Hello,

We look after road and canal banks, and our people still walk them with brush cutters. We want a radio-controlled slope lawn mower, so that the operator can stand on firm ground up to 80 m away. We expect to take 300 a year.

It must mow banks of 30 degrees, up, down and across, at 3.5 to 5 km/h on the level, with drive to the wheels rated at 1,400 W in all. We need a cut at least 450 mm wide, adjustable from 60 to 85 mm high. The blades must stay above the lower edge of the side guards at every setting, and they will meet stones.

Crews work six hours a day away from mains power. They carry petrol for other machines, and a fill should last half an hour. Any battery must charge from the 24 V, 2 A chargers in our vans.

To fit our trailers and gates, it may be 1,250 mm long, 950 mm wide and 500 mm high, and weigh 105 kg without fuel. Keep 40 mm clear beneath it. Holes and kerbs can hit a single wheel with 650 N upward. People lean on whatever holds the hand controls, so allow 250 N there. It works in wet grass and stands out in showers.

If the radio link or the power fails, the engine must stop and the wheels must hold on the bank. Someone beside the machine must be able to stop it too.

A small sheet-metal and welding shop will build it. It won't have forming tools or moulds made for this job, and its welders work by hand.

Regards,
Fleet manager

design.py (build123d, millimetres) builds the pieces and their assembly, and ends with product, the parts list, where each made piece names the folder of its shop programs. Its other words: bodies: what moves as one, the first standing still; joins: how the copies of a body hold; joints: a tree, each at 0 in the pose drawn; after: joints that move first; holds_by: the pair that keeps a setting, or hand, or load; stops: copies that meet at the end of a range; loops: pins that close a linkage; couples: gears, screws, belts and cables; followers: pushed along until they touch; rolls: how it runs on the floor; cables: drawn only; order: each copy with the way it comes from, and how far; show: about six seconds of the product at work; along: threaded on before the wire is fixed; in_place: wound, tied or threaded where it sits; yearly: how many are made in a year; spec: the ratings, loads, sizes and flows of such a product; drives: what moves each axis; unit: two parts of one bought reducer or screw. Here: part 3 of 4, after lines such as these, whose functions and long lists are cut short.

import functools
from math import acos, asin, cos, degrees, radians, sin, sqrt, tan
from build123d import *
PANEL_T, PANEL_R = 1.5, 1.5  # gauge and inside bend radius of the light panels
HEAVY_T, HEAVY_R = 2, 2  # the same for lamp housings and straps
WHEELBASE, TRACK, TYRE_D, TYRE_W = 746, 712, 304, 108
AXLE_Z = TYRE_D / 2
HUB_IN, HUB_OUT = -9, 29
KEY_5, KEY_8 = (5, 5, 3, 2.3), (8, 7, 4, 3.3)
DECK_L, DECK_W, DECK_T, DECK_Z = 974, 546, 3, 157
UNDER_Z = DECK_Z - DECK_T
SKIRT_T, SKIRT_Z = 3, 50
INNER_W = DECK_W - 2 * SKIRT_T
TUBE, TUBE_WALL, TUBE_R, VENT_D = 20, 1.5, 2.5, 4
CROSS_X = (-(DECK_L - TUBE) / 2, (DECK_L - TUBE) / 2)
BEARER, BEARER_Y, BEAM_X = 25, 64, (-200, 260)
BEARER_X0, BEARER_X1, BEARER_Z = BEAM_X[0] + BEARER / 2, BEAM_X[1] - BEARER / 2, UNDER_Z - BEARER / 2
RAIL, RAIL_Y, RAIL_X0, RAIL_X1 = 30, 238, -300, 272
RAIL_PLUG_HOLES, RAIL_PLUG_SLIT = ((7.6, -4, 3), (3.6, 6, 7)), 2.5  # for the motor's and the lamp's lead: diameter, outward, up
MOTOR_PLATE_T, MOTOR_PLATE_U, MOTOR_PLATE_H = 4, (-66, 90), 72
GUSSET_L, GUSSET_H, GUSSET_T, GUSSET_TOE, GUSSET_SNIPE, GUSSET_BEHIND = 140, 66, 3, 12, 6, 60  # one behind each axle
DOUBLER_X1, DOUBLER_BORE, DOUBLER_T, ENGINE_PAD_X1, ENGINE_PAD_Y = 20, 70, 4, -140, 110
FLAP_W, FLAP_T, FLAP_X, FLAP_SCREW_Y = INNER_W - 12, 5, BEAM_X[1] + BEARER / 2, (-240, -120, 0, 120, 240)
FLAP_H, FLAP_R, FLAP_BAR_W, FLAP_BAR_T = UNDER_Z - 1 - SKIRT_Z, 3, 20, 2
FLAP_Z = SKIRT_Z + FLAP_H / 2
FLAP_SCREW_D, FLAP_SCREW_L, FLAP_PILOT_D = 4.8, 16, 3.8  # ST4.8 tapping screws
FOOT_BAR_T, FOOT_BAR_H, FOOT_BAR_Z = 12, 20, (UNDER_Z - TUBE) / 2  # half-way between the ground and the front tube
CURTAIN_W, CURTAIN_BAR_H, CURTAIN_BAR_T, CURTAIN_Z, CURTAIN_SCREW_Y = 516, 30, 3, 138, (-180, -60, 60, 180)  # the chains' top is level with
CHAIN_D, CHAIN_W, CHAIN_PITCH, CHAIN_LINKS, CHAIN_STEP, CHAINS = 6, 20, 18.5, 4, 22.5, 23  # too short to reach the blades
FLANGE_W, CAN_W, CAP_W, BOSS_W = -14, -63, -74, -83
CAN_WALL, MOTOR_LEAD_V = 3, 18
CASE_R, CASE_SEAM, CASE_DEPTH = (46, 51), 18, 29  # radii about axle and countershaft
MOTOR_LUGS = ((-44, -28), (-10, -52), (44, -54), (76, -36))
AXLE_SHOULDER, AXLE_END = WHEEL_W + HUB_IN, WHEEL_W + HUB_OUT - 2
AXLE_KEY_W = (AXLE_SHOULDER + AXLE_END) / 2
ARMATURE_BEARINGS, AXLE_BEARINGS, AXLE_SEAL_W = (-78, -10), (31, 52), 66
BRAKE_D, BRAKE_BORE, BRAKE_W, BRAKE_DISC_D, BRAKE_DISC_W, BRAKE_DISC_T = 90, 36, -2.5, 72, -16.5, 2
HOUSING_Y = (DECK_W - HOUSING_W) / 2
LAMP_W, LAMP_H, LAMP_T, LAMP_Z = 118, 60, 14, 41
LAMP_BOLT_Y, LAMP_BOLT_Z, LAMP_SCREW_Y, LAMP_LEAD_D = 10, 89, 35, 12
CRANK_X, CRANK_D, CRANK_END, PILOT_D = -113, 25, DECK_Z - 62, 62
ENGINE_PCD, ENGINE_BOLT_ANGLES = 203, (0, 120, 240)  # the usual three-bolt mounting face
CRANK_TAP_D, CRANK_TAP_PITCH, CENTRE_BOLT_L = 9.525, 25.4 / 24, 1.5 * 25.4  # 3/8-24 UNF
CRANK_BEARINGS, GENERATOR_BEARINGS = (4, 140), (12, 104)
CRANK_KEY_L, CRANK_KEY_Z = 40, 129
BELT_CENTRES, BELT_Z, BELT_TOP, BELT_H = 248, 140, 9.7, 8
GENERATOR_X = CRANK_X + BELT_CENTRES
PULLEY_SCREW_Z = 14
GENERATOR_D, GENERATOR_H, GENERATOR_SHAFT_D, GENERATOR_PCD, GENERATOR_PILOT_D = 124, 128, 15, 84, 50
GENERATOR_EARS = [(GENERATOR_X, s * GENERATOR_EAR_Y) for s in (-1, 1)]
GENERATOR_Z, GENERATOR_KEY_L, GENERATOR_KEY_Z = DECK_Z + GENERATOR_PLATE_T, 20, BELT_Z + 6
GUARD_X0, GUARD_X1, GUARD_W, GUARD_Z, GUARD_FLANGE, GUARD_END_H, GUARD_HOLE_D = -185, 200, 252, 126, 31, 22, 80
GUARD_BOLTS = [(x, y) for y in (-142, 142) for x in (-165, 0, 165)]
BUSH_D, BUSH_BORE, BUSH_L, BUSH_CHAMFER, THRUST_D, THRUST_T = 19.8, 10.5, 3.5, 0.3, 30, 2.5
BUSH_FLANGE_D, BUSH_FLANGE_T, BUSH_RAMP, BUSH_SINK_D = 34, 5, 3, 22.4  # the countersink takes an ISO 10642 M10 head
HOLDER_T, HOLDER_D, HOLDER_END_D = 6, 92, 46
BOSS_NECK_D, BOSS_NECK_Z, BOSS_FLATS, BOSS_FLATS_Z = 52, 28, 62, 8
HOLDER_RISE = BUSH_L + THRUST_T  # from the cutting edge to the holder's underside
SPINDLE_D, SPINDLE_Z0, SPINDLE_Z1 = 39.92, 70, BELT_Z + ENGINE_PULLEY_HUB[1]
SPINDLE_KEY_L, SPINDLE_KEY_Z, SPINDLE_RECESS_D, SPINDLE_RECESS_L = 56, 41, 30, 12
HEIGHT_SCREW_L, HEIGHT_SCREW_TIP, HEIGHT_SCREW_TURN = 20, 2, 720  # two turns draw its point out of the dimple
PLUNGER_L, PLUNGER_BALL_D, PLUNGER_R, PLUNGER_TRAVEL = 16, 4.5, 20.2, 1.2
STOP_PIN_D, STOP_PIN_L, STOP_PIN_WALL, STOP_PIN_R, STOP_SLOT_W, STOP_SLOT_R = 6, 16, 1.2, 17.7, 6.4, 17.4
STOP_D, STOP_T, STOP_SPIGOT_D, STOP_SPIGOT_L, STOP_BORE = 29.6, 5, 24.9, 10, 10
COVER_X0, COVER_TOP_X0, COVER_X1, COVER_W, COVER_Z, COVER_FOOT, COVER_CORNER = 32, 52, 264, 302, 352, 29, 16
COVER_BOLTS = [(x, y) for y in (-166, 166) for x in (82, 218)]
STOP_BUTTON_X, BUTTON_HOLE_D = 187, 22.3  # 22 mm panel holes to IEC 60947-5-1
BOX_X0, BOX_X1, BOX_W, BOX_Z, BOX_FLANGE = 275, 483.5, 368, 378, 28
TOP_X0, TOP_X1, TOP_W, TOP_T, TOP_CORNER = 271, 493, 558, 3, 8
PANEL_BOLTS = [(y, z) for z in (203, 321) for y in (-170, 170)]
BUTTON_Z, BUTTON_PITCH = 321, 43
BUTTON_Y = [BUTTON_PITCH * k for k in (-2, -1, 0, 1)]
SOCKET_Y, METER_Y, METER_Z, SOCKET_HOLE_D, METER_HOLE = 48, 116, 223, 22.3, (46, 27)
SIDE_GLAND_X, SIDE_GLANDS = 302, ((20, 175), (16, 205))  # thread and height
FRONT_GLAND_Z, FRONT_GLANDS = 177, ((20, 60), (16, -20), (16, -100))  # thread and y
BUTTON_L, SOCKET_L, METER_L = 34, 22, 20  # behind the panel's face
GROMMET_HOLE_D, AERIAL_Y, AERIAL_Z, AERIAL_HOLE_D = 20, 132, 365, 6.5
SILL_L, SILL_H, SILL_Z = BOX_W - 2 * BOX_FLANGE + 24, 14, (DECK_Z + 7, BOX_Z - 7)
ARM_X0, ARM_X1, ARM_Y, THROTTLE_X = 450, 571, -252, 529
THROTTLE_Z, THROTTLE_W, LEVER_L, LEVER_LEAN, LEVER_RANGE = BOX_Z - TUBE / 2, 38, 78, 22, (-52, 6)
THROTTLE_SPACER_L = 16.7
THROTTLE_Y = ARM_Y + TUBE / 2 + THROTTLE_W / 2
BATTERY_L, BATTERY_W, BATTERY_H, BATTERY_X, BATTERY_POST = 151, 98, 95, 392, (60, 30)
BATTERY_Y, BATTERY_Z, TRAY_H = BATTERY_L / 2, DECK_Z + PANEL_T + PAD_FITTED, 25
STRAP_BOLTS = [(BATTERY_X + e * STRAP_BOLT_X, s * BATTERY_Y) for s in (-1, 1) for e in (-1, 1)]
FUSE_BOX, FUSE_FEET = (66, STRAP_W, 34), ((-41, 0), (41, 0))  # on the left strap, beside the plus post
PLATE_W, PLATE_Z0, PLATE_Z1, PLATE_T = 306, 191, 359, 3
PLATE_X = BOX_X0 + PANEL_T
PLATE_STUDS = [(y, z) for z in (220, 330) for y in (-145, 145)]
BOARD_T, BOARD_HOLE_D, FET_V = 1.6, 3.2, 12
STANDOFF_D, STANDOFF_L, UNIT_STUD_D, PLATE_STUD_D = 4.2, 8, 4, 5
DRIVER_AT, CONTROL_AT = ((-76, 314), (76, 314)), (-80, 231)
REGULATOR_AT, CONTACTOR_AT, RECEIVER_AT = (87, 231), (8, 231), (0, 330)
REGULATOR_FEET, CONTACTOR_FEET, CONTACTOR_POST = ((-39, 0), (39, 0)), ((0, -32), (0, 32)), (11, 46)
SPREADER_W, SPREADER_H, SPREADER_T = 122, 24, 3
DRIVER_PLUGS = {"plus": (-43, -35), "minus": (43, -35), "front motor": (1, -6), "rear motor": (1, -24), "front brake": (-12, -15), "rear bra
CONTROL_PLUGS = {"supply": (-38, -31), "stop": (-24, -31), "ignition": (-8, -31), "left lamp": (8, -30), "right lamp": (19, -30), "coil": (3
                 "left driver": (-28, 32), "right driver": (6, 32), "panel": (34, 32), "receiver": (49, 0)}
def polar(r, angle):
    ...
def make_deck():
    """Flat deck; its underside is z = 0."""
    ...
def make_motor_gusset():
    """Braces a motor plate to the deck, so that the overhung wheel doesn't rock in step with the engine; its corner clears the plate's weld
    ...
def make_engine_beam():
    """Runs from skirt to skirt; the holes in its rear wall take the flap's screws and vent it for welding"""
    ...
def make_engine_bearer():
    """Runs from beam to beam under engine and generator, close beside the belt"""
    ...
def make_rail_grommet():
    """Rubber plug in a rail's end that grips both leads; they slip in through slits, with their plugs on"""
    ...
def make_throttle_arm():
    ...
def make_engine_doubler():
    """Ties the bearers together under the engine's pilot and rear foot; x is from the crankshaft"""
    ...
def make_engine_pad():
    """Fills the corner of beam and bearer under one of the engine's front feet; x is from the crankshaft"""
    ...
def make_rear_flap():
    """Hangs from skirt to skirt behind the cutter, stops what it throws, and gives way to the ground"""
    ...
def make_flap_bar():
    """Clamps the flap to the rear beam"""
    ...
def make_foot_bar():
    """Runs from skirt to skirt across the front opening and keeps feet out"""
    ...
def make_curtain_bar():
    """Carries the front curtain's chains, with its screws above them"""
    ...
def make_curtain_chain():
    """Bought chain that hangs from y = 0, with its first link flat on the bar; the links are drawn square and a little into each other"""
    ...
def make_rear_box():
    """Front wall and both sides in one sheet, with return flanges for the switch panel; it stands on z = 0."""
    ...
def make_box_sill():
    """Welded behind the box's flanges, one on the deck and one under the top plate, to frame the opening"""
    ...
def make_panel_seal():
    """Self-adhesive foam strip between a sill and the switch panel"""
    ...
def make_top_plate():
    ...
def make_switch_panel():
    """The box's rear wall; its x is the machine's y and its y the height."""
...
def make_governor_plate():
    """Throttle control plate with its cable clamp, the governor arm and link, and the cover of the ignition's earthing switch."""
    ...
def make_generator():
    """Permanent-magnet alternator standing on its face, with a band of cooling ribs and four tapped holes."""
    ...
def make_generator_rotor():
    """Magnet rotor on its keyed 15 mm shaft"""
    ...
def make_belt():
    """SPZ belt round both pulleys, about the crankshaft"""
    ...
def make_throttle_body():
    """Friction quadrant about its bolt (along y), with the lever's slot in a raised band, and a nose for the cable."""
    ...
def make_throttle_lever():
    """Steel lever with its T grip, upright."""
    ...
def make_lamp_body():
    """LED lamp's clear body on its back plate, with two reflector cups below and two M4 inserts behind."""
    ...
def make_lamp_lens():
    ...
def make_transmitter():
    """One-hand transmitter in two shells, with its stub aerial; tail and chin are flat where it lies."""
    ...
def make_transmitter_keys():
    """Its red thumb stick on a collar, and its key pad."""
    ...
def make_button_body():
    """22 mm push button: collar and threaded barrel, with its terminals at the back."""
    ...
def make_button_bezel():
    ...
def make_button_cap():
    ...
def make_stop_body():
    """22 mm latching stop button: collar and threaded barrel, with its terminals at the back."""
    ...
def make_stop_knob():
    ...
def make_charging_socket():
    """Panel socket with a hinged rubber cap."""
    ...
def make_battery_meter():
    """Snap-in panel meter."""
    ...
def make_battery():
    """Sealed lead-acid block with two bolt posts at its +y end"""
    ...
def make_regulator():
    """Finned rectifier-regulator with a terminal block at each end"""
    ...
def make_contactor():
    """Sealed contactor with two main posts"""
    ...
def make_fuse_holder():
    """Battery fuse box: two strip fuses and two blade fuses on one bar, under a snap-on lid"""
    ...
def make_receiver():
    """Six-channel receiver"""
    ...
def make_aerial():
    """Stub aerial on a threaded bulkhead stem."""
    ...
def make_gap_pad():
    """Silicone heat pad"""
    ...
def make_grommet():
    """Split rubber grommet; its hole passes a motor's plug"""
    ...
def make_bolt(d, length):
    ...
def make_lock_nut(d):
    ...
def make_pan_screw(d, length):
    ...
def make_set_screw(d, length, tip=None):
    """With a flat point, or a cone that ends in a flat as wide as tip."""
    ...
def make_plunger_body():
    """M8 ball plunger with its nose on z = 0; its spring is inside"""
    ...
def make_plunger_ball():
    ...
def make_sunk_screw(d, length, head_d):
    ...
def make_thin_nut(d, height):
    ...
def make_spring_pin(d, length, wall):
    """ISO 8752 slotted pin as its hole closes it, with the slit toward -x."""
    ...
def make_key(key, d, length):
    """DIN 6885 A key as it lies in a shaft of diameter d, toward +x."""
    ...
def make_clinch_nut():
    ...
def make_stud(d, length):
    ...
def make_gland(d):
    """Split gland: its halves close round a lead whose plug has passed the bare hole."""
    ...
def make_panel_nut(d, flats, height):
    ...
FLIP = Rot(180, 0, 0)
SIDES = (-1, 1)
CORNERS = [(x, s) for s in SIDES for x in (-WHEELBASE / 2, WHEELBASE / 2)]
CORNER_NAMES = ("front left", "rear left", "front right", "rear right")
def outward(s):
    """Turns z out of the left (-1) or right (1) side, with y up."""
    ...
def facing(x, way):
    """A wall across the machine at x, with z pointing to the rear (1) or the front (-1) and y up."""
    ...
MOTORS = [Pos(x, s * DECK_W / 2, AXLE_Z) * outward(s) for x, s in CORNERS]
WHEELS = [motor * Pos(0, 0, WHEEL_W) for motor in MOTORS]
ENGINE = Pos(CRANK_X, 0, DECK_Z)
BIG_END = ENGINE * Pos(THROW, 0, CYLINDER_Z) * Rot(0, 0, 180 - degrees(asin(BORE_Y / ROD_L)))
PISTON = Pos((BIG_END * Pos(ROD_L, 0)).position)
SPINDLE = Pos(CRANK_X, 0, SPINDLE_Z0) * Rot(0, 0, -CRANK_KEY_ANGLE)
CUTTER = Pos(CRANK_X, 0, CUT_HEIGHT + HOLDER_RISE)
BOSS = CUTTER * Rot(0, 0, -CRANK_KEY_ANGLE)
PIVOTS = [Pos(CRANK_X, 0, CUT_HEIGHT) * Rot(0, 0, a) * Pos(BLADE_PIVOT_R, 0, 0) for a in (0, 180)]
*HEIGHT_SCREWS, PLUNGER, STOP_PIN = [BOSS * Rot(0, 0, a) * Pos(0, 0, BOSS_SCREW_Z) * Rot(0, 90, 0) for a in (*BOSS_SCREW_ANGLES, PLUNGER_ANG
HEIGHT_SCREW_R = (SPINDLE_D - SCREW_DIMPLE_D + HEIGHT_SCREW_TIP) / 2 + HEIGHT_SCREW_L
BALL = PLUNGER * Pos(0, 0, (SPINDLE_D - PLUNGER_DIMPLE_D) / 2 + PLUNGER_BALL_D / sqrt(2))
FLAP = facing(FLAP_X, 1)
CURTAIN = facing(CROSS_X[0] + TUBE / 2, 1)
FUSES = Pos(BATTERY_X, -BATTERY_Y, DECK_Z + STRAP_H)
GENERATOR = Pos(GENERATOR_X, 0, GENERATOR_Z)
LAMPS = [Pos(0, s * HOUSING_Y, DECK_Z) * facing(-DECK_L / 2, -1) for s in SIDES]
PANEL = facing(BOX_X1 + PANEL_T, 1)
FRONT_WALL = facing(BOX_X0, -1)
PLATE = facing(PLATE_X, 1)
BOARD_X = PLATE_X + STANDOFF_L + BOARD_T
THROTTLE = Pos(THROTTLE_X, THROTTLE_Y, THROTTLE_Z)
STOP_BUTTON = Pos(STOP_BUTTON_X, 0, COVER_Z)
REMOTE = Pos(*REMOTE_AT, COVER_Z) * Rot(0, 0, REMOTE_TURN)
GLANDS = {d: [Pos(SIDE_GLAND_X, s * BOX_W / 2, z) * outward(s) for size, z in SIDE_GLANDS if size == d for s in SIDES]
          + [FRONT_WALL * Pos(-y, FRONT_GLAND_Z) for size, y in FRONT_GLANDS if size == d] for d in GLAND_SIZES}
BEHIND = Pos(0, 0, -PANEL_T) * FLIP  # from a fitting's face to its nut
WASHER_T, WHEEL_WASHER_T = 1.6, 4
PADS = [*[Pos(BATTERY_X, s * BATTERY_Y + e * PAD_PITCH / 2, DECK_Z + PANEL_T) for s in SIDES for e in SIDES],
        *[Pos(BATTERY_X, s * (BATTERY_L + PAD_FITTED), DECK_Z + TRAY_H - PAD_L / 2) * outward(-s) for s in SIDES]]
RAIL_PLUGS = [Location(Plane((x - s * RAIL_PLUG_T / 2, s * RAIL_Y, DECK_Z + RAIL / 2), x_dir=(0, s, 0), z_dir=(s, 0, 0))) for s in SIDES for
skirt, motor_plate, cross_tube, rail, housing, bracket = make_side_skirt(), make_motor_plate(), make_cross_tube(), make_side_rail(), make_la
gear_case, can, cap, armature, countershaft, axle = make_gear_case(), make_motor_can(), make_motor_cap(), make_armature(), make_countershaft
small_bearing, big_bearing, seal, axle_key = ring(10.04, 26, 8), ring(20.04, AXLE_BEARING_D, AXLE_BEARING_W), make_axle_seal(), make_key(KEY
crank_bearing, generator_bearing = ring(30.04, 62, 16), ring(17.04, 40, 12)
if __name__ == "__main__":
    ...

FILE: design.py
    hub, rim, tyre, valve, wheel_washer = make_wheel_hub(), make_rim(), make_tyre(), make_valve(), ring(8.4, 23, WHEEL_WASHER_T)
    blade, bush, thrust, height_screw = make_blade(), make_blade_bush(), ring(10.5, THRUST_D, THRUST_T), make_set_screw(8, HEIGHT_SCREW_L, HEIGHT_SCREW_TIP)
    beam, bearer, engine_pad, sill, panel_seal = make_engine_beam(), make_engine_bearer(), make_engine_pad(), make_box_sill(), make_panel_seal()
    brake, brake_disc, blade_bolt, height_nut = make_brake_magnet(), ring(14, BRAKE_DISC_D, BRAKE_DISC_T), make_sunk_screw(10, 30, BUSH_SINK_D), make_thin_nut(8, 4)
    tension_stud, cover_stud, flap_screw = make_stud(8, 25), make_stud(6, 25), make_pan_screw(FLAP_SCREW_D, FLAP_SCREW_L)
    washer_6, washer_8, clinch_nut, standoff = ring(6.4, 12, WASHER_T), ring(8.4, 16, WASHER_T), make_clinch_nut(), ring(3, STANDOFF_D, STANDOFF_L)
    lamp, lens, lamp_screw, board_screw = make_lamp_body(), make_lamp_lens(), make_pan_screw(4, 8), make_pan_screw(3, 6)
    button, bezel, button_cap, button_nut, battery = make_button_body(), make_button_bezel(), make_button_cap(), make_panel_nut(22, 26, 4), make_battery()
    driver, spreader, gap_pad, plate_stud, unit_stud = make_driver_board(), make_heat_spreader(), make_gap_pad(), make_stud(PLATE_STUD_D, 12), make_stud(UNIT_STUD_D, 12)
    big_gland, small_gland, big_nut, small_nut, grommet = make_gland(20), make_gland(16), make_panel_nut(20, 25, 5), make_panel_nut(16, 21, 5), make_grommet()
    pad, strap, rail_grommet, gusset = make_battery_pad(), make_battery_strap(), make_rail_grommet(), make_motor_gusset()
    assembly = Compound(children=[
        Pos(0, 0, UNDER_Z) * make_deck(),  # Deck-1
        *[Pos(0, s * INNER_W / 2, AXLE_Z) * outward(s) * skirt for s in SIDES],  # Side skirt
        *[at * Pos(0, 0, -SKIRT_T - MOTOR_PLATE_T) * motor_plate for at in MOTORS],  # Motor plate
        *[facing(x + GUSSET_BEHIND, -s) * Pos(MOTOR_PLATE_T - INNER_W / 2, UNDER_Z, -GUSSET_T / 2) * gusset for x, s in CORNERS],  # Motor gusset
        *[Pos(x, s * INNER_W / 2, UNDER_Z - TUBE / 2) * Rot(0, 0, -90 * s) * cross_tube for s, x in zip(SIDES, CROSS_X)],  # Cross tube
        *[Pos(x, -INNER_W / 2, BEARER_Z) * Rot(0, 0, 90) * beam for x in BEAM_X],  # Engine beam
        *[Pos(BEARER_X0, s * BEARER_Y, BEARER_Z) * bearer for s in SIDES],  # Engine bearer
        *[Pos(RAIL_X0, s * RAIL_Y, DECK_Z + RAIL / 2) * rail for s in SIDES],  # Side rail
        Pos(CRANK_X, 0, UNDER_Z - DOUBLER_T) * make_engine_doubler(),  # Engine doubler-1
        *[at * engine_pad for at in (Pos(CRANK_X, 0, UNDER_Z) * FLIP, Pos(CRANK_X, 0, UNDER_Z - DOUBLER_T))],  # Engine pad
        *[Pos(-DECK_L / 2, s * HOUSING_Y, DECK_Z) * housing for s in SIDES],  # Lamp housing
        Pos(BATTERY_X, 0, DECK_Z) * make_battery_tray(),  # Battery tray-1
        Pos(0, 0, DECK_Z) * make_rear_box(),  # Rear box-1
        *[facing(BOX_X1 - 2 * PANEL_T, 1) * Pos(0, z) * sill for z in SILL_Z],  # Box sill
        *[facing(BOX_X1 - PANEL_T, 1) * Pos(0, z) * panel_seal for z in SILL_Z],  # Panel seal
        Pos((TOP_X0 + TOP_X1) / 2, 0, BOX_Z) * make_top_plate(),  # Top plate-1
        Pos(ARM_X0, ARM_Y, THROTTLE_Z) * make_throttle_arm(),  # Throttle arm-1
        *[facing(BOX_X1 - PANEL_T, -1) * Pos(*at) * clinch_nut for at in PANEL_BOLTS],  # Box nut
        *[facing(BOX_X0, 1) * Pos(*at) * plate_stud for at in PLATE_STUDS],  # Plate stud
        FLAP * Pos(0, FLAP_Z) * make_rear_flap(),  # Rear flap-1
        FLAP * Pos(0, BEARER_Z, FLAP_T) * make_flap_bar(),  # Flap bar-1
        *[FLAP * Pos(y, BEARER_Z, FLAP_T + FLAP_BAR_T) * flap_screw for y in FLAP_SCREW_Y],  # Flap screw
        Pos((FOOT_BAR_T - DECK_L) / 2, 0, FOOT_BAR_Z) * make_foot_bar(),  # Foot bar-1
        CURTAIN * Pos(0, CURTAIN_Z) * make_curtain_bar(),  # Curtain bar-1
        *[CURTAIN * Pos(CHAIN_STEP * (k - (CHAINS - 1) / 2), CURTAIN_Z, CURTAIN_BAR_T) * make_curtain_chain() for k in range(CHAINS)],  # Curtain chain
        *[CURTAIN * Pos(y, UNDER_Z - TUBE / 2, CURTAIN_BAR_T) * flap_screw for y in CURTAIN_SCREW_Y],  # Curtain screw

        *[at * gear_case for at in MOTORS],  # Gear case
        *[at * can for at in MOTORS],  # Motor can
        *[at * cap for at in MOTORS],  # Motor cap
        *[at * Pos(*MOTOR_AXIS) * armature for at in MOTORS],  # Armature
        *[at * Pos(*MOTOR_AXIS) * brake for at in MOTORS],  # Brake magnet
        *[at * Pos(*MOTOR_AXIS, BRAKE_DISC_W) * brake_disc for at in MOTORS],  # Brake disc
        *[at * Pos(*COUNTER_AXIS) * countershaft for at in MOTORS],  # Countershaft
        *[at * axle for at in MOTORS],  # Axle
        *[at * Pos(*MOTOR_AXIS, w) * small_bearing for at in MOTORS for w in ARMATURE_BEARINGS],  # Armature bearing
        *[at * Pos(0, 0, w) * big_bearing for at in MOTORS for w in AXLE_BEARINGS],  # Axle bearing
        *[at * Pos(0, 0, AXLE_SEAL_W) * seal for at in MOTORS],  # Axle seal
        *[at * Pos(u, v, -SKIRT_T - MOTOR_PLATE_T) * FLIP * make_bolt(8, 20) for at in MOTORS for u, v in MOTOR_LUGS],  # Motor bolt
        *[at * Pos(0, 0, AXLE_KEY_W) * axle_key for at in MOTORS],  # Axle key
        *[at * hub for at in WHEELS],  # Wheel hub
        *[at * rim for at in WHEELS],  # Rim
        *[at * tyre for at in WHEELS],  # Tyre
        *[at * VALVE_PLACE * valve for at in WHEELS],  # Tyre valve
        *[at * Pos(0, 0, HUB_OUT) * wheel_washer for at in WHEELS],  # Wheel washer
        *[at * Pos(0, 0, HUB_OUT + WHEEL_WASHER_T) * make_bolt(8, 25) for at in WHEELS],  # Wheel bolt

        ENGINE * make_engine_block(),  # Engine block-1
        ENGINE * make_crankshaft(),  # Crankshaft-1
        *[ENGINE * Pos(0, 0, z) * crank_bearing for z in CRANK_BEARINGS],  # Crank bearing
        BIG_END * make_connecting_rod(),  # Connecting rod-1
        PISTON * make_piston(),  # Piston-1
        ENGINE * make_engine_shroud(),  # Engine shroud-1
        ENGINE * make_engine_trim(),  # Engine trim-1
        ENGINE * make_engine_grille(),  # Engine grille-1
        ENGINE * make_fuel_tank(),  # Fuel tank-1
        ENGINE * make_fuel_cap(),  # Fuel cap-1
        ENGINE * make_pull_handle(),  # Pull handle-1
        ENGINE * make_rocker_cover(),  # Rocker cover-1
        ENGINE * make_plug_cap(),  # Plug cap-1
        ENGINE * make_plug_boot(),  # Plug boot-1
        ENGINE * make_muffler(),  # Muffler-1
        ENGINE * make_muffler_guard(),  # Muffler guard-1
        ENGINE * make_air_filter(),  # Air filter-1
        ENGINE * make_carburettor(),  # Carburettor-1
        ENGINE * make_breather_hose(),  # Breather hose-1
        ENGINE * make_governor_plate(),  # Governor plate-1
        *[ENGINE * Pos(*polar(ENGINE_PCD / 2, a), -DECK_T - DOUBLER_T) * FLIP * make_bolt(8, 25) for a in ENGINE_BOLT_ANGLES],  # Engine bolt

        Pos(GENERATOR_X, 0, DECK_Z) * make_generator_plate(),  # Generator plate-1
        GENERATOR * make_generator(),  # Generator-1
        GENERATOR * make_generator_rotor(),  # Generator rotor-1
        *[GENERATOR * Pos(0, 0, z) * generator_bearing for z in GENERATOR_BEARINGS],  # Generator bearing
        *[Pos(GENERATOR_X, 0, DECK_Z) * Pos(*polar(GENERATOR_PCD / 2, 45 + 90 * k)) * FLIP * make_bolt(6, 16) for k in range(4)],  # Generator screw
        Pos(GENERATOR_X, 0, GENERATOR_KEY_Z) * make_key(KEY_5, GENERATOR_SHAFT_D, GENERATOR_KEY_L),  # Generator key-1
        Pos(GENERATOR_X, 0, BELT_Z) * make_generator_pulley(),  # Generator pulley-1
        Pos(GENERATOR_X, GENERATOR_SHAFT_D / 2 + 10, BELT_Z + PULLEY_SCREW_Z) * Rot(-90, 0, 0) * make_set_screw(6, 10),  # Pulley screw-1
        *[Pos(*at, UNDER_Z) * tension_stud for at in GENERATOR_EARS],  # Tension bolt
        *[Pos(*at, GENERATOR_Z) * washer_8 for at in GENERATOR_EARS],  # Tension washer
        *[Pos(*at, GENERATOR_Z + WASHER_T) * make_lock_nut(8) for at in GENERATOR_EARS],  # Tension nut
        Pos(CRANK_X, 0, CRANK_KEY_Z) * make_key(KEY_8, CRANK_D, CRANK_KEY_L),  # Crank key-1
        Pos(CRANK_X, 0, BELT_Z) * make_engine_pulley(),  # Engine pulley-1
        Pos(CRANK_X, 0, BELT_Z) * make_belt(),  # Belt-1
        Pos(0, 0, GUARD_Z) * make_belt_guard(),  # Belt guard-1
        *[Pos(*at, UNDER_Z - PANEL_T) * FLIP * make_bolt(6, 25) for at in GUARD_BOLTS],  # Guard bolt
        *[Pos(*at, DECK_Z) * washer_6 for at in GUARD_BOLTS],  # Guard washer
        *[Pos(*at, DECK_Z + WASHER_T) * make_lock_nut(6) for at in GUARD_BOLTS],  # Guard nut

        SPINDLE * make_cutter_spindle(),  # Cutter spindle-1
        SPINDLE * Pos(0, 0, SPINDLE_KEY_Z) * make_key(KEY_8, SPINDLE_D, SPINDLE_KEY_L),  # Spindle key-1
        SPINDLE * Pos(0, 0, SPINDLE_RECESS_L) * make_stop_washer(),  # Stop washer-1
        SPINDLE * Pos(0, 0, SPINDLE_RECESS_L - STOP_T) * FLIP * make_bolt(CRANK_TAP_D, CENTRE_BOLT_L),  # Centre bolt-1
        BOSS * make_cutter_boss(),  # Cutter boss-1
        CUTTER * make_blade_holder(),  # Blade holder-1
        *[at * Pos(0, 0, HEIGHT_SCREW_R) * height_screw for at in HEIGHT_SCREWS],  # Height screw
        *[at * Pos(0, 0, BOSS_FLATS / 2) * Rot(0, 0, 30) * height_nut for at in HEIGHT_SCREWS],  # Height nut
        PLUNGER * Pos(0, 0, PLUNGER_R) * make_plunger_body(),  # Plunger body-1
        BALL * make_plunger_ball(),  # Plunger ball-1
        STOP_PIN * Pos(0, 0, STOP_PIN_R) * make_spring_pin(STOP_PIN_D, STOP_PIN_L, STOP_PIN_WALL),  # Stop pin-1
        *[at * blade for at in PIVOTS],  # Blade
        *[at * bush for at in PIVOTS],  # Blade bush
        *[at * Pos(0, 0, BUSH_L) * thrust for at in PIVOTS],  # Thrust washer
        *[at * Pos(0, 0, -BUSH_FLANGE_T) * FLIP * blade_bolt for at in PIVOTS],  # Blade bolt
        *[at * Pos(0, 0, HOLDER_RISE + HOLDER_T) * make_lock_nut(10) for at in PIVOTS],  # Blade nut

        PLATE * make_electrics_plate(),  # Electrics plate-1
        *[PLATE * Pos(*at) * standoff for at in STANDOFFS],  # Standoff
        *[PLATE * Pos(*at) * unit_stud for at in UNIT_STUDS],  # Unit stud
        *[PLATE * Pos(*at, PLATE_T) * spreader for at in DRIVER_AT],  # Heat spreader
        *[PLATE * Pos(y, z + FET_V, PLATE_T + SPREADER_T) * gap_pad for y, z in DRIVER_AT],  # Gap pad

        *[PLATE * Pos(*at, STANDOFF_L) * driver for at in DRIVER_AT],  # Driver board
        PLATE * Pos(*CONTROL_AT, STANDOFF_L) * make_control_board(),  # Control board-1
        *[PLATE * Pos(*at, STANDOFF_L + BOARD_T) * board_screw for at in STANDOFFS],  # Board screw
        PLATE * Pos(*REGULATOR_AT, PLATE_T) * make_regulator(),  # Regulator-1
        PLATE * Pos(*CONTACTOR_AT, PLATE_T) * make_contactor(),  # Contactor-1
        PLATE * Pos(*RECEIVER_AT, PLATE_T) * make_receiver(),  # Receiver-1
        *[PLATE * Pos(*at, PLATE_T + 3) * make_lock_nut(4) for at in UNIT_STUDS],  # Unit nut
        *[PLATE * Pos(*at, PLATE_T) * make_lock_nut(5) for at in PLATE_STUDS],  # Plate nut
        *[at * pad for at in PADS],  # Battery pad
        *[Pos(BATTERY_X, s * BATTERY_Y, BATTERY_Z) * Rot(0, 0, 90 - 90 * s) * battery for s in SIDES],  # Battery
        *[Pos(BATTERY_X, s * BATTERY_Y, DECK_Z) * strap for s in SIDES],  # Battery strap
        *[Pos(*at, DECK_Z + HEAVY_T) * clinch_nut for at in STRAP_BOLTS],  # Strap nut
        *[Pos(*at, UNDER_Z) * FLIP * make_bolt(6, 12) for at in STRAP_BOLTS],  # Strap bolt
        *[FUSES * Pos(*at, -HEAVY_T) * unit_stud for at in FUSE_FEET],  # Fuse stud
        FUSES * make_fuse_holder(),  # Fuse holder-1
        *[FUSES * Pos(*at, 3) * make_lock_nut(4) for at in FUSE_FEET],  # Fuse nut
        *[at * big_gland for at in GLANDS[20]],  # Large gland
        *[at * BEHIND * big_nut for at in GLANDS[20]],  # Large gland nut
        *[at * small_gland for at in GLANDS[16]],  # Small gland
        *[at * BEHIND * small_nut for at in GLANDS[16]],  # Small gland nut
        *[Pos(WHEELBASE / 2, s * BOX_W / 2, AXLE_Z + MOTOR_LEAD_V) * outward(s) * grommet for s in SIDES],  # Grommet
        *[at * rail_grommet for at in RAIL_PLUGS],  # Rail grommet
        FRONT_WALL * Pos(-AERIAL_Y, AERIAL_Z) * make_aerial(),  # Aerial-1
        FRONT_WALL * Pos(-AERIAL_Y, AERIAL_Z) * BEHIND * make_panel_nut(6, 8, 2),  # Aerial nut-1

        facing(BOX_X1, 1) * make_switch_panel(),  # Switch panel-1
        *[PANEL * Pos(y, BUTTON_Z) * button for y in BUTTON_Y],  # Push button
        *[PANEL * Pos(y, BUTTON_Z) * bezel for y in BUTTON_Y],  # Button bezel
        *[PANEL * Pos(y, BUTTON_Z) * button_cap for y in BUTTON_Y[:3]],  # Green button cap
        PANEL * Pos(BUTTON_Y[3], BUTTON_Z) * button_cap,  # Red button cap-1
        PANEL * Pos(SOCKET_Y, METER_Z) * make_charging_socket(),  # Charging socket-1
        PANEL * Pos(METER_Y, METER_Z) * make_battery_meter(),  # Battery meter-1
        *[at * BEHIND * button_nut for at in (*[PANEL * Pos(y, BUTTON_Z) for y in BUTTON_Y], PANEL * Pos(SOCKET_Y, METER_Z), STOP_BUTTON)],  # Button nut
        *[PANEL * Pos(*at) * washer_6 for at in PANEL_BOLTS],  # Panel washer
        *[PANEL * Pos(*at, WASHER_T) * make_bolt(6, 12) for at in PANEL_BOLTS],  # Panel bolt

        Pos(0, 0, DECK_Z) * make_middle_cover(),  # Middle cover-1
        STOP_BUTTON * make_stop_body(),  # Stop button-1
        STOP_BUTTON * make_stop_knob(),  # Stop knob-1
        *[Pos(*at, UNDER_Z) * cover_stud for at in COVER_BOLTS],  # Cover bolt
        *[Pos(*at, DECK_Z + PANEL_T) * washer_6 for at in COVER_BOLTS],  # Cover washer
        *[Pos(*at, DECK_Z + PANEL_T + WASHER_T) * make_lock_nut(6) for at in COVER_BOLTS],  # Cover nut

        *[at * bracket for at in LAMPS],  # Lamp bracket
        *[at * Pos(0, LAMP_Z, PANEL_T) * lamp for at in LAMPS],  # Lamp
        *[at * Pos(0, LAMP_Z, PANEL_T) * lens for at in LAMPS],  # Lamp lens
        *[at * Pos(s * LAMP_SCREW_Y, LAMP_Z) * FLIP * lamp_screw for at in LAMPS for s in SIDES],  # Lamp screw
        *[at * Pos(s * LAMP_BOLT_Y, LAMP_BOLT_Z, PANEL_T) * make_bolt(5, 12) for at in LAMPS for s in SIDES],  # Lamp bolt
        *[at * Pos(s * LAMP_BOLT_Y, LAMP_BOLT_Z, -HEAVY_T) * FLIP * make_lock_nut(5) for at in LAMPS for s in SIDES],  # Lamp nut

        THROTTLE * make_throttle_body(),  # Throttle body-1
        THROTTLE * Rot(0, LEVER_LEAN, 0) * make_throttle_lever(),  # Throttle lever-1
        THROTTLE * outward(1) * Pos(0, 0, THROTTLE_W / 2) * make_bolt(6, 70),  # Throttle bolt-1
        THROTTLE * outward(-1) * Pos(0, 0, THROTTLE_W / 2 + TUBE_WALL) * ring(6.4, 12, THROTTLE_SPACER_L),  # Throttle spacer-1
        THROTTLE * outward(-1) * Pos(0, 0, THROTTLE_W / 2 + TUBE) * washer_6,  # Throttle washer-1
        THROTTLE * outward(-1) * Pos(0, 0, THROTTLE_W / 2 + TUBE + WASHER_T) * make_lock_nut(6),  # Throttle nut-1
        REMOTE * make_transmitter(),  # Transmitter-1
        REMOTE * make_transmitter_keys(),  # Transmitter keys-1
    ])


# ---------------------------------------------------------------- product

UP, DOWN, FORWARD, REARWARD, LEFT, RIGHT = [0, 0, 1], [0, 0, -1], [-1, 0, 0], [1, 0, 0], [0, -1, 0], [0, 1, 0]
BLACK, ZINC = "#0c0c0e paint", "zinc steel"
ENGINE_UNIT = "petrol engine RATO RV225-X, 224 cc, 7 hp at 3600 rpm, vertical shaft, recoil start, 1.5 L tank"
MOTOR_UNIT = "brushed gear motor 24 V 350 W with 40:1 two-stage spur gearbox, 75 rpm, 17 mm keyed shaft, and a spring-applied brake 24 V 6 W, 1 N m"
GENERATOR_UNIT = "permanent-magnet generator 28 V 800 W with sealed bearings"
THROTTLE_UNIT = "friction throttle lever with T handle, for a Bowden cable"
LAMP_UNIT = "sealed LED lamp 24 V 3 W, red and clear"
BUTTON_UNIT = "sealed latching push button 22 mm, 24 V 3 A"
STOP_UNIT = "latching emergency stop button 22 mm, 24 V 3 A, normally closed"
PLUNGER_UNIT = "ball plunger M8 x 16 with a heavy spring, 30 to 60 N, and a locking patch"
RADIO_UNIT = "one-hand radio transmitter 2.4 GHz"


def made(name, material, finish):
    return {name: {"folder": name.lower().replace(" ", "_"), "material": material, "finish": finish}}


def unit(name, finish, material, grams, **more):
    return {"bought": name, "finish": finish, "material": material, "grams": grams, **more}


def thread(d, pitch, a, b, male=False):
    return {"male": male, "d": d, "pitch": pitch, "from": list(a), "to": list(b)}


def copies(name, last, first=1):
    return [f"{name}-{k}" for k in range(first, last + 1)]


def put(names, way, travel):
    return {"put": [names] if isinstance(names, str) else names, "from": list(way), "travel": travel}


def point(place):
    return list(place.position)


def lead(d, *corners, finish="black rubber"):
    """A cable on the chassis through these corners, each rounded to a little over three diameters."""
    p = [Vector(c) for c in corners]
    stations = [(p[0], (p[1] - p[0]).normalized())]
    for a, b, c in zip(p, p[1:], p[2:]):
        come, go = (b - a).normalized(), (c - b).normalized()
        r, half = 3.2 * d, radians(come.get_angle(go)) / 2
        stations += [(b - come * r * tan(half), come), (b + (go - come).normalized() * r * (1 / cos(half) - 1), (come + go).normalized()), (b + go * r * tan(half), go)]
    stations.append((p[-1], (p[-1] - p[-2]).normalized()))
    return {"d": d, "finish": finish, "through": [["chassis", [round(v, 2) for v in at], [round(v, 3) for v in way]] for at, way in stations]}


def plug(board, at, out):
    """From a board's socket straight out to x = out."""
    return [(x, board[0] + at[0], board[1] + at[1]) for x in (BOARD_X, out)]


def driver_plug(s, name, out):
    return plug(DRIVER_AT[s > 0], DRIVER_PLUGS[name], out)


def control_plug(name, out):
    return plug(CONTROL_AT, CONTROL_PLUGS[name], out)


def battery_post(s, x, z):
    """From the front (-1) or rear (1) post of a side's battery straight up to z."""
    return [(BATTERY_X + x * BATTERY_POST[1], s * (BATTERY_Y + BATTERY_POST[0]), h) for h in (BATTERY_Z + BATTERY_H + 6, z)]


def fuse_terminal(x, s, z, out):
    """From the left (-1) or right (1) side of the fuse box straight out to y = out."""
    return [(BATTERY_X + x, y, z) for y in (s * FUSE_BOX[1] / 2 - BATTERY_Y, out)]


def panel_lead(k, d, *corners):
    """One of the six leads that leave the control board in a single plug, clear above the batteries."""
    y, z = (a + b for a, b in zip(CONTROL_AT, CONTROL_PLUGS["panel"]))
    y += 3 * (k - 2.5)
    return lead(d, (BOARD_X, y, z), (314, y, z), (314, y, 345), (400, y, 345), *corners)


RED = "red rubber"
LEAD_Z, LEAD_Y = AXLE_Z + MOTOR_LEAD_V, DECK_W / 2 + BOSS_W + 1
LUG_X, REGULATOR_X, PANEL_X = PLATE_X + PLATE_T + CONTACTOR_POST[1] + 3, PLATE_X + PLATE_T + 28, BOX_X1 + PANEL_T
CONTACTOR_OUT, CONTACTOR_IN = [(LUG_X, CONTACTOR_AT[0] + s * CONTACTOR_POST[0], CONTACTOR_AT[1]) for s in SIDES]
(_, MOTOR_GLAND_Z), (_, LAMP_GLAND_Z) = SIDE_GLANDS
(MOTOR_WAY_Y, MOTOR_WAY_Z), (LAMP_WAY_Y, LAMP_WAY_Z) = ((RAIL_Y + u, DECK_Z + RAIL / 2 + v) for _, u, v in RAIL_PLUG_HOLES)
GENERATOR_GLAND_Y, STOP_GLAND_Y, IGNITION_GLAND_Y = (y for _, y in FRONT_GLANDS)

# Rails and what hangs on them:
#   24 V battery (22 to 27.4 V): two 12 V 12 Ah blocks in series. Every lead from plus starts at a fuse of its own in the fuse box beside the post:
#     drives 125 A (16 mm2), regulator 40 A (6 mm2), control 3 A and charging socket 3 A (1 mm2).
#   The generator gives up to 28 A, which is 23 A a phase (three thin-wall cores of 4 mm2 in a sleeve). Its regulator holds the blocks at their float voltage,
#     corrected for temperature, where they limit their own charge and don't gas. Level mowing takes about 20 A; the blocks add the rest on a climb.
#   24 V drive rail: through the 200 A contactor to both driver boards (10 mm2), 36 A rated and 72 A peak each; the 125 A fuse bears 144 A for minutes.
#     A resistor on each board charges its capacitors before the contactor closes. If the rail rises on a descent, the controller slows down.
#   24 V control rail (1.6 A): through the first panel button, which is the power switch. It feeds the meter.
#   5 V (microcontroller and receiver, 0.1 A), and 12 V and 5 V on each driver board (gate drivers and current amplifiers, 0.03 A): made from the control rail.
#   Wheel motors, 18 A rated and limited to 36 A each: a socket, a shunt and a 30 A fuse each on their side's driver board, by 2 x 2.5 mm2. No encoders.
#   Wheel brakes, 0.25 A each: relay K4, through the driver boards and two more cores (0.5 mm2) of each motor's lead. Their springs apply them
#     whenever current is missing: 40 N m at each wheel, where 30 degrees ask 19.6.
#   Contactor coil: relay K1. Ignition: earthed by the closed contact of relay K2 unless that is pulled in. Lamps: relay K3 and a resettable fuse.
#   Stop button: in series with K1, K2, K4, the contactor and the brakes, so it cuts drive and engine and brakes the wheels whatever the program does.
#   The other panel buttons (lamps, speed hold, engine stop) and the receiver: inputs of the control board.
#   Every outside lead passes its holes with its plug on; split glands and slit grommets then close round it.
CABLES = [
    lead(7.5, *battery_post(-1, -1, 288), (BATTERY_X - 26, -BATTERY_Y - FUSE_BOX[1] / 2, 288), finish=RED),  # battery plus to the fuses
    lead(7.5, *battery_post(-1, 1, 305), *battery_post(1, 1, 305)[::-1]),  # link between the blocks
    lead(7.5, *fuse_terminal(-24, 1, 288, -30), (*CONTACTOR_IN[:2], 288), CONTACTOR_IN, finish=RED),  # main fuse to the contactor
    lead(6, CONTACTOR_OUT, (LUG_X, -60, 235), *driver_plug(-1, "plus", LUG_X)[::-1], finish=RED),
    lead(6, CONTACTOR_OUT, *driver_plug(1, "plus", 319)[::-1], finish=RED),
    lead(6, *battery_post(1, -1, 322), (324, 119, 322), *driver_plug(1, "minus", 324)[::-1]),  # battery minus to each driver
    lead(6, *battery_post(1, -1, 332), (324, -33, 332), *driver_plug(-1, "minus", 324)[::-1]),
    *[lead(8, (WHEELBASE / 2, s * LEAD_Y, LEAD_Z), (WHEELBASE / 2, s * 161, LEAD_Z), (337, s * 161, 290), *driver_plug(s, "rear motor", 337)[::-1]) for s in SIDES],
    *[lead(8, (-WHEELBASE / 2, s * LEAD_Y, LEAD_Z), (-WHEELBASE / 2, s * 164, LEAD_Z), (-317, s * 164, MOTOR_WAY_Z), (-317, s * MOTOR_WAY_Y, MOTOR_WAY_Z), (SIDE_GLAND_X, s * MOTOR_WAY_Y, MOTOR_GLAND_Z),
           (SIDE_GLAND_X, s * 148, MOTOR_GLAND_Z), (314, s * 148, 308), *driver_plug(s, "front motor", 314)[::-1]) for s in SIDES],
    *[lead(4, (-DECK_L / 2 - PANEL_T, s * HOUSING_Y, DECK_Z + LAMP_Z), (-462, s * HOUSING_Y, DECK_Z + LAMP_Z), (-450, s * 155, 165), (-310, s * 155, 165), (-316, s * LAMP_WAY_Y, LAMP_WAY_Z), (288, s * LAMP_WAY_Y, LAMP_WAY_Z),
           (SIDE_GLAND_X, s * LAMP_WAY_Y, LAMP_GLAND_Z), (SIDE_GLAND_X, s * 165, LAMP_GLAND_Z), (318, s * 145, LAMP_GLAND_Z - 4), *control_plug(name, 318)[::-1]) for s, name in zip(SIDES, ("left lamp", "right lamp"))],
    lead(8, (GENERATOR_X + 30, 0, GENERATOR_Z + GENERATOR_H + 8), (GENERATOR_X + 30, 0, 327), (225, GENERATOR_GLAND_Y, 327), (225, GENERATOR_GLAND_Y, FRONT_GLAND_Z),
         (301, GENERATOR_GLAND_Y, FRONT_GLAND_Z), (306, GENERATOR_GLAND_Y, REGULATOR_AT[1] - 34)),  # three phases to the regulator
    lead(5, *fuse_terminal(5, 1, 275, 70), (345, 70, 275), (328, 70, 260), (REGULATOR_X, 70, 260), finish=RED),
    lead(5, (REGULATOR_X, 90, 260), (326, 90, 260), *driver_plug(1, "minus", 326)[::-1]),
    lead(4, *fuse_terminal(-15, -1, 272, -118), (320, -118, 272), *control_plug("supply", 320)[::-1], finish=RED),  # control and charger
    lead(2.5, *control_plug("supply", 310), *driver_plug(-1, "minus", 310)[::-1]),
    lead(4, *control_plug("coil", 305), (305, -49, CONTACTOR_AT[1]), (305, CONTACTOR_AT[0] - 26, CONTACTOR_AT[1])),
    lead(4, (STOP_BUTTON_X, 0, COVER_Z - BUTTON_L), (STOP_BUTTON_X, 0, 302), (228, -120, 302), (228, -120, 235), (228, STOP_GLAND_Y, 235), (228, STOP_GLAND_Y, FRONT_GLAND_Z),
         (308, STOP_GLAND_Y, FRONT_GLAND_Z), *control_plug("stop", 308)[::-1]),  # its loop lets the cover lift clear of the generator
    lead(4, (CRANK_X - 8, -165, DECK_Z + 76), (CRANK_X - 8, -165, 210), (-40, -182, 163), (-15, -122, 163), (180, -116, 170), (215, IGNITION_GLAND_Y, FRONT_GLAND_Z), (312, IGNITION_GLAND_Y, FRONT_GLAND_Z), *control_plug("ignition", 312)[::-1]),
    lead(4, *control_plug("left driver", 306), *driver_plug(-1, "signal", 306)[::-1], finish="grey rubber"),
    lead(4, *control_plug("right driver", 334), *driver_plug(1, "signal", 334)[::-1], finish="grey rubber"),
    lead(3, *control_plug("receiver", 309), (309, -6, 312), (PLATE_X + PLATE_T + 14, -6, 312), finish="grey rubber"),
    lead(2, (PLATE_X + PLATE_T + 14, 6, 346), (312, 6, 346), (312, AERIAL_Y, AERIAL_Z), (BOX_X0 + 8, AERIAL_Y, AERIAL_Z)),
    *[panel_lead(k, 3, (425, y, BUTTON_Z), (PANEL_X - BUTTON_L, y, BUTTON_Z)) for k, y in enumerate(BUTTON_Y)],
    panel_lead(4, 3, (449.5, SOCKET_Y, 285), (449.5, SOCKET_Y, METER_Z), (PANEL_X - SOCKET_L, SOCKET_Y, METER_Z)),
    panel_lead(5, 3, (451, METER_Y, 330), (451, METER_Y, METER_Z), (PANEL_X - METER_L, METER_Y, METER_Z)),
    lead(5, (THROTTLE_X - 72, THROTTLE_Y, THROTTLE_Z), (290, THROTTLE_Y, THROTTLE_Z), (250, THROTTLE_Y + 2, 340), (222, -218, 245), (196, -214, 187), (150, -208, 165), (35, -202, 165), (-85, -168, 233), (CRANK_X + 2, -165, DECK_Z + 83)),  # Bowden cable
]

ENGINE_PARTS = [f"{n}-1" for n in ("Engine block", "Crankshaft", "Connecting rod", "Piston", "Engine shroud", "Engine trim", "Engine grille", "Fuel tank", "Fuel cap", "Pull handle", "Rocker cover",
                                   "Plug cap", "Plug boot", "Muffler", "Muffler guard", "Air filter", "Carburettor", "Breather hose", "Governor plate")] + copies("Crank bearing", 2)
CROSS_MEMBERS = copies("Cross tube", 2) + copies("Engine beam", 2)
LOCKED, UNLOCKED = ({f"height screw {k}": turn for k in (1, 2)} for turn in (0, HEIGHT_SCREW_TURN))
CORNER_LIST = [(k + 1, name, s) for k, (name, (_, s)) in enumerate(zip(CORNER_NAMES, CORNERS))]


def wheel_steps(k, s):
    """A gear motor, its bolts, and its wheel."""
    out, inward = [0, s, 0], [0, -s, 0]
    motor = [f"{n}-{k}" for n in ("Gear case", "Motor can", "Motor cap", "Armature", "Brake magnet", "Brake disc", "Countershaft", "Axle", "Axle seal")] + copies("Armature bearing", 2 * k, 2 * k - 1) + copies("Axle bearing", 2 * k, 2 * k - 1)
    return [put(motor, out, 100), put(copies("Motor bolt", 4 * k, 4 * k - 3), inward, 30), put(f"Axle key-{k}", [-s, 0, 0], 15),
            {"group": f"wheel {k}", "steps": [{"put": [f"Rim-{k}"]}, put(f"Wheel hub-{k}", inward, 100), put(f"Tyre valve-{k}", -Plane(WHEELS[k - 1] * VALVE_PLACE).z_dir, 32), put(f"Tyre-{k}", out, 130)]},
            put(f"@wheel {k}", out, 130), put(f"Wheel washer-{k}", out, 30), put(f"Wheel bolt-{k}", out, 45)]


product = {
    "name": "Radio-controlled slope lawn mower",
    "yearly": 300,
    "pieces": {
        **made("Deck", "mild steel S235", BLACK), **made("Side skirt", "mild steel S235", BLACK), **made("Motor plate", "mild steel S235", BLACK), **made("Motor gusset", "mild steel S235", BLACK),
        **made("Cross tube", "mild steel S235", BLACK), **made("Side rail", "mild steel S235", BLACK), **made("Throttle arm", "mild steel S235", BLACK),
        **made("Engine beam", "mild steel S235", BLACK), **made("Engine bearer", "mild steel S235", BLACK), **made("Engine pad", "mild steel S235", BLACK),
        **made("Rear flap", "rubber NR", "black rubber"), **made("Flap bar", "steel DC01", ZINC), **made("Foot bar", "mild steel S235", BLACK), **made("Curtain bar", "mild steel S235", ZINC), **made("Box sill", "steel DC01", BLACK), **made("Panel seal", "foam", "black rubber"),
        **made("Engine doubler", "mild steel S235", BLACK), **made("Lamp housing", "steel DC01", BLACK), **made("Battery tray", "steel DC01", BLACK),
        **made("Rear box", "steel DC01", BLACK), **made("Top plate", "structural steel S355", BLACK), **made("Switch panel", "steel DC01", BLACK),
        **made("Middle cover", "steel DC01", BLACK), **made("Belt guard", "steel DC01", BLACK), **made("Battery strap", "steel DC01", ZINC),
        **made("Lamp bracket", "stainless steel 304", "stainless steel"), **made("Generator plate", "mild steel S235", BLACK),
        **made("Wheel hub", "structural steel S355", BLACK), **made("Engine pulley", "steel C45", ZINC), **made("Generator pulley", "steel C45", ZINC),
        **made("Cutter spindle", "steel C45", ZINC), **made("Stop washer", "steel C45", ZINC), **made("Cutter boss", "structural steel S355", ZINC),
        **made("Blade holder", "structural steel S355", ZINC), **made("Blade", "wear steel 450 HB", BLACK), **made("Blade bush", "alloy steel 42CrMo4", "blackened steel"),
        **made("Battery pad", "foam", "black rubber"), **made("Rail grommet", "rubber EPDM", "black rubber"), **made("Electrics plate", "aluminium 5052-H32", "aluminium"), **made("Heat spreader", "aluminium 5052-H32", "aluminium"),
        **made("Driver board", "FR4", "green plastic"), **made("Control board", "FR4", "green plastic"),
        "Gear case": unit(MOTOR_UNIT, "aluminium", "aluminium A380", 560, threads=[thread(8, 1.25, (u, v, 0), (u, v, CASE_SEAM)) for u, v in MOTOR_LUGS]),
        "Motor can": unit(MOTOR_UNIT, BLACK, "mild steel S235", 680),
        "Motor cap": unit(MOTOR_UNIT, "aluminium", "aluminium A380", 170),
        "Armature": unit(MOTOR_UNIT, "copper", "electrical steel M400-50A", 900),
        "Brake magnet": unit(MOTOR_UNIT, "steel", "mild steel S235", 380),
        "Brake disc": unit(MOTOR_UNIT, "#3a3632 plastic", "phenolic laminate", 15),
        "Countershaft": unit(MOTOR_UNIT, "steel", "case-hardening steel 16MnCr5", 260),
        "Axle": unit(MOTOR_UNIT, "steel", "case-hardening steel 16MnCr5", 420, threads=[thread(8, 1.25, (0, 0, AXLE_END), (0, 0, AXLE_END - 22))]),
        "Armature bearing": unit(MOTOR_UNIT, "steel", "bearing steel 100Cr6", 19),  # 6000-2RS
        "Axle bearing": unit(MOTOR_UNIT, "steel", "bearing steel 100Cr6", 106),  # 6204-2RS
        "Axle seal": unit(MOTOR_UNIT, "black rubber", "rubber NBR", 5),
        "Rim": unit("pressed steel wheel rim 6 x 3.50, plain centre", BLACK, "mild steel S235", 1100),
        "Tyre": unit("tubeless turf tyre 4.10/3.50-6, 4 ply", "#2b2c2e rubber", "rubber NR", 1500),
        "Tyre valve": unit("snap-in tyre valve", "black rubber", "rubber EPDM", 8),
        "Engine block": unit(ENGINE_UNIT, "aluminium", "aluminium A380", 5600, threads=[thread(8, 1.25, (*polar(ENGINE_PCD / 2, a), 0), (*polar(ENGINE_PCD / 2, a), 24)) for a in ENGINE_BOLT_ANGLES]),
        "Crankshaft": unit(ENGINE_UNIT, "steel", "ductile iron", 3700, threads=[thread(CRANK_TAP_D, CRANK_TAP_PITCH, (0, 0, CRANK_END - DECK_Z), (0, 0, CRANK_END - DECK_Z + 28))]),
        "Crank bearing": unit(ENGINE_UNIT, "steel", "bearing steel 100Cr6", 200),  # 6206
        "Connecting rod": unit(ENGINE_UNIT, "aluminium", "aluminium A380", 110),
        "Piston": unit(ENGINE_UNIT, "aluminium", "aluminium A380", 230),
        "Engine shroud": unit(ENGINE_UNIT, "#161618 plastic", "PA6-GF30", 1000),
        "Engine trim": unit(ENGINE_UNIT, "#f6c21c plastic", "PA6-GF30", 150),
        "Engine grille": unit(ENGINE_UNIT, "#dfe2e6 plastic", "PA6-GF30", 180),
        "Fuel tank": unit(ENGINE_UNIT, "#161618 plastic", "HDPE", 370),
        "Fuel cap": unit(ENGINE_UNIT, "#202124 plastic", "PA6", 40),
        "Pull handle": unit(ENGINE_UNIT, "#dc2a2a plastic", "PA6", 25),
        "Rocker cover": unit(ENGINE_UNIT, ZINC, "steel DC01", 190),
        "Plug cap": unit(ENGINE_UNIT, "stainless steel", "stainless steel 304", 70),
        "Plug boot": unit(ENGINE_UNIT, "black rubber", "silicone", 15),
        "Muffler": unit(ENGINE_UNIT, "#1c1c1c paint", "steel DC01", 700),
        "Muffler guard": unit(ENGINE_UNIT, BLACK, "steel DC01", 260),
        "Air filter": unit(ENGINE_UNIT, "#1b1b1d plastic", "PP", 330),
        "Carburettor": unit(ENGINE_UNIT, "aluminium", "aluminium A380", 300),
        "Breather hose": unit(ENGINE_UNIT, "black rubber", "rubber NBR", 5),
        "Governor plate": unit(ENGINE_UNIT, ZINC, "steel DC01", 300),
        "Generator": unit(GENERATOR_UNIT, "#4a4c4e paint", "aluminium A380", 2200, threads=[thread(6, 1, (*at, 0), (*at, 14)) for at in (polar(GENERATOR_PCD / 2, 45 + 90 * k) for k in range(4))]),
        "Generator rotor": unit(GENERATOR_UNIT, "steel", "steel C45", 1100),
        "Generator bearing": unit(GENERATOR_UNIT, "steel", "bearing steel 100Cr6", 65),  # 6203-2RS
        "Belt": unit("V-belt SPZ 722", "black rubber", "rubber CR", 50),
        "Curtain chain": unit("short-link steel chain 6 x 18.5 mm, four links", ZINC, "mild steel S235", 58),
        "Throttle body": unit(THROTTLE_UNIT, "#1b1b1d plastic", "PA6-GF30", 80),
        "Throttle lever": unit(THROTTLE_UNIT, "#2a2b2e plastic", "mild steel S235", 45),
        "Lamp": unit(LAMP_UNIT, "#e9eaee plastic", "PC", 80, threads=[thread(4, 0.7, (s * LAMP_SCREW_Y, 0, 0), (s * LAMP_SCREW_Y, 0, 8.5)) for s in SIDES]),
        "Lamp lens": unit(LAMP_UNIT, "#e0405a plastic", "PC", 15),
        "Battery": unit("sealed lead-acid battery 12 V 12 Ah, M5 posts", "#232427 plastic", "ABS", 3600),
        "Regulator": unit("three-phase rectifier-regulator 30 A for 24 V lead batteries, 27.4 V float, temperature-compensated", "aluminium", "aluminium A380", 240),
        "Contactor": unit("sealed DC contactor 200 A, coil 24 V 3 W", "black plastic", "PBT-GF30 V0", 260),
        "Fuse holder": unit("battery fuse box 32 V with MIDI fuses 125 A and 40 A and two blade fuses 3 A", "black plastic", "PBT-GF30 V0", 120),
        "Receiver": unit("radio receiver 2.4 GHz, 6 channels, 5 V, with failsafe", "#33363b plastic", "ABS", 15),
        "Aerial": unit("stub aerial 2.4 GHz, bulkhead mount", "stainless steel", "brass C360", 6, threads=[thread(6, 0.75, (0, 0, 0), (0, 0, -8), True)]),
        "Aerial nut": unit("panel nut M6 x 0.75", "stainless steel", "brass C360", 0.45, threads=[thread(6, 0.75, (0, 0, 0), (0, 0, 2))]),
        "Gap pad": unit("soft thermal gap pad 2.5 mm, self-adhesive", "grey rubber", "silicone", 9),
        "Push button": unit(BUTTON_UNIT, "black plastic", "PA6", 22, threads=[thread(22, 1, (0, 0, 0), (0, 0, -16), True)]),
        "Button bezel": unit(BUTTON_UNIT, "chrome", "zinc", 10),
        "Green button cap": unit(BUTTON_UNIT, "#14a86e plastic", "PC", 2),
        "Red button cap": unit(BUTTON_UNIT, "#dc3a48 plastic", "PC", 2),
        "Stop button": unit(STOP_UNIT, "black plastic", "PA6", 25, threads=[thread(22, 1, (0, 0, 0), (0, 0, -16), True)]),
        "Stop knob": unit(STOP_UNIT, "#ee2f3a plastic", "PC", 6),
        "Charging socket": unit("charging socket for a 24 V 2 A charger, with rubber cap, 22 mm", "black plastic", "PA6", 22, threads=[thread(22, 1, (0, 0, 0), (0, 0, -16), True)]),
        "Button nut": unit("panel nut M22 x 1", "chrome", "brass C360", 7, threads=[thread(22, 1, (0, 0, 0), (0, 0, 4))]),
        "Battery meter": unit("snap-in battery meter 24 V", "#26262a plastic", "ABS", 20),
        "Transmitter": unit(RADIO_UNIT, "#1e1f23 plastic", "ABS", 110, prop=True),
        "Transmitter keys": unit(RADIO_UNIT, "#e8384a plastic", "ABS", 4, prop=True),
        "Grommet": unit("split rubber grommet, 20 mm hole, 8 mm bore", "black rubber", "rubber EPDM", 2),
        "Large gland": unit("split cable gland M20 x 1.5", "black plastic", "PC", 12, threads=[thread(20, 1.5, (0, 0, 0), (0, 0, -8), True)]),
        "Small gland": unit("split cable gland M16 x 1.5", "black plastic", "PC", 8, threads=[thread(16, 1.5, (0, 0, 0), (0, 0, -8), True)]),
        "Large gland nut": unit("gland lock nut M20 x 1.5", "black plastic", "PA6", 2, threads=[thread(20, 1.5, (0, 0, 0), (0, 0, 5))]),
        "Small gland nut": unit("gland lock nut M16 x 1.5", "black plastic", "PA6", 1, threads=[thread(16, 1.5, (0, 0, 0), (0, 0, 5))]),
        "Height screw": unit("cone-point set screw ISO 4027 M8 x 20", "blackened steel", "alloy steel 42CrMo4", 6, threads=[thread(8, 1.25, (0, 0, 0), (0, 0, 3 - HEIGHT_SCREW_L), True)]),
        "Plunger body": unit(PLUNGER_UNIT, "stainless steel", "stainless steel 303", 4, threads=[thread(8, 1.25, (0, 0, 0), (0, 0, PLUNGER_L), True)]),
        "Plunger ball": unit(PLUNGER_UNIT, "stainless steel", "stainless steel 420", 0.4),
        "Stop pin": unit("slotted spring pin ISO 8752 6 x 16", "blackened steel", "spring steel", 2.2),
        "Axle key": unit("parallel key DIN 6885 A 5 x 5 x 32", "steel", "steel C45", 6),
        "Generator key": unit("parallel key DIN 6885 A 5 x 5 x 20", "steel", "steel C45", 4),
        "Crank key": unit("parallel key DIN 6885 A 8 x 7 x 40", "steel", "steel C45", 17),
        "Spindle key": unit("parallel key DIN 6885 A 8 x 7 x 56", "steel", "steel C45", 24),
        "Wheel washer": unit("thick hardened washer DIN 6340 M8", ZINC, "steel C45", 11),
        "Throttle spacer": unit("steel spacer sleeve 12 x 6.4 x 16.7", ZINC, "mild steel S235", 11),  # keeps the bolt from crushing the arm
        "Thrust washer": unit("hardened wide washer DIN 9021 M10", ZINC, "steel C45", 12),
        "Centre bolt": unit("hexagon blade bolt 3/8-24 UNF x 1-1/2 in, grade 8", ZINC, "alloy steel 42CrMo4", 28, threads=[thread(CRANK_TAP_D, CRANK_TAP_PITCH, (0, 0, 0), (0, 0, -CENTRE_BOLT_L), True)]),
        # Bolts and the pulley's set screw in tapped holes have a locking patch (DIN 267-28), which these names leave out
        **{name: {"bought": size} for size, names in {
            "ISO4017 M5x12": ["Lamp bolt"], "ISO4017 M6x12": ["Strap bolt", "Panel bolt"], "ISO4017 M6x16": ["Generator screw"], "ISO4017 M6x25": ["Guard bolt"], "TAPPING 4.8x16": ["Flap screw", "Curtain screw"],
            "ISO4017 M6x70": ["Throttle bolt"], "ISO4017 M8x20": ["Motor bolt"], "ISO4017 M8x25": ["Wheel bolt", "Engine bolt"], "ISO10642 M10x30": ["Blade bolt"],
            "ISO10511 M4": ["Unit nut", "Fuse nut"], "ISO7040 M5": ["Lamp nut", "Plate nut"], "ISO7040 M6": ["Guard nut", "Cover nut", "Throttle nut"], "ISO7040 M8": ["Tension nut"], "ISO7040 M10": ["Blade nut"],
            "ISO7089 M6": ["Guard washer", "Cover washer", "Panel washer", "Throttle washer"], "ISO7089 M8": ["Tension washer"],
            "ISO7045 M3x6": ["Board screw"], "ISO7045 M4x8": ["Lamp screw"], "ISO4026 M6x10": ["Pulley screw"], "ISO4035 M8": ["Height nut"],
            "CLINCH M6": ["Box nut", "Strap nut"], "STANDOFF M3x8": ["Standoff"], "STUD M4x12": ["Unit stud", "Fuse stud"], "STUD M5x12": ["Plate stud"],
            "STUD M6x25": ["Cover bolt"], "STUD M8x25": ["Tension bolt"]}.items() for name in names},
    },
    "bodies": {
        "chassis": ["Deck-1"],
        **{f"{name} wheel": [f"{n}-{k}" for n in ("Axle", "Axle key", "Wheel hub", "Rim", "Tyre", "Tyre valve", "Wheel washer", "Wheel bolt")] for k, name, _ in CORNER_LIST},
        **{f"{name} countershaft": [f"Countershaft-{k}"] for k, name, _ in CORNER_LIST},
        **{f"{name} armature": [f"Armature-{k}", f"Brake disc-{k}"] for k, name, _ in CORNER_LIST},
        "crankshaft": ["Crankshaft-1", "Crank key-1", "Engine pulley-1", "Cutter spindle-1", "Spindle key-1", "Stop washer-1", "Centre bolt-1"],
        "connecting rod": ["Connecting rod-1"], "piston": ["Piston-1"],
        "cutter": ["Cutter boss-1", "Blade holder-1", "Plunger body-1", "Stop pin-1", *copies("Blade bush", 2), *copies("Thrust washer", 2), *copies("Blade bolt", 2), *copies("Blade nut", 2)],
        **{f"height screw {k}": [f"Height screw-{k}", f"Height nut-{k}"] for k in (1, 2)},
        "plunger ball": ["Plunger ball-1"],
        "blade 1": ["Blade-1"], "blade 2": ["Blade-2"],
        "generator rotor": ["Generator rotor-1", "Generator key-1", "Generator pulley-1", "Pulley screw-1"],
        "throttle lever": ["Throttle lever-1"],
    },
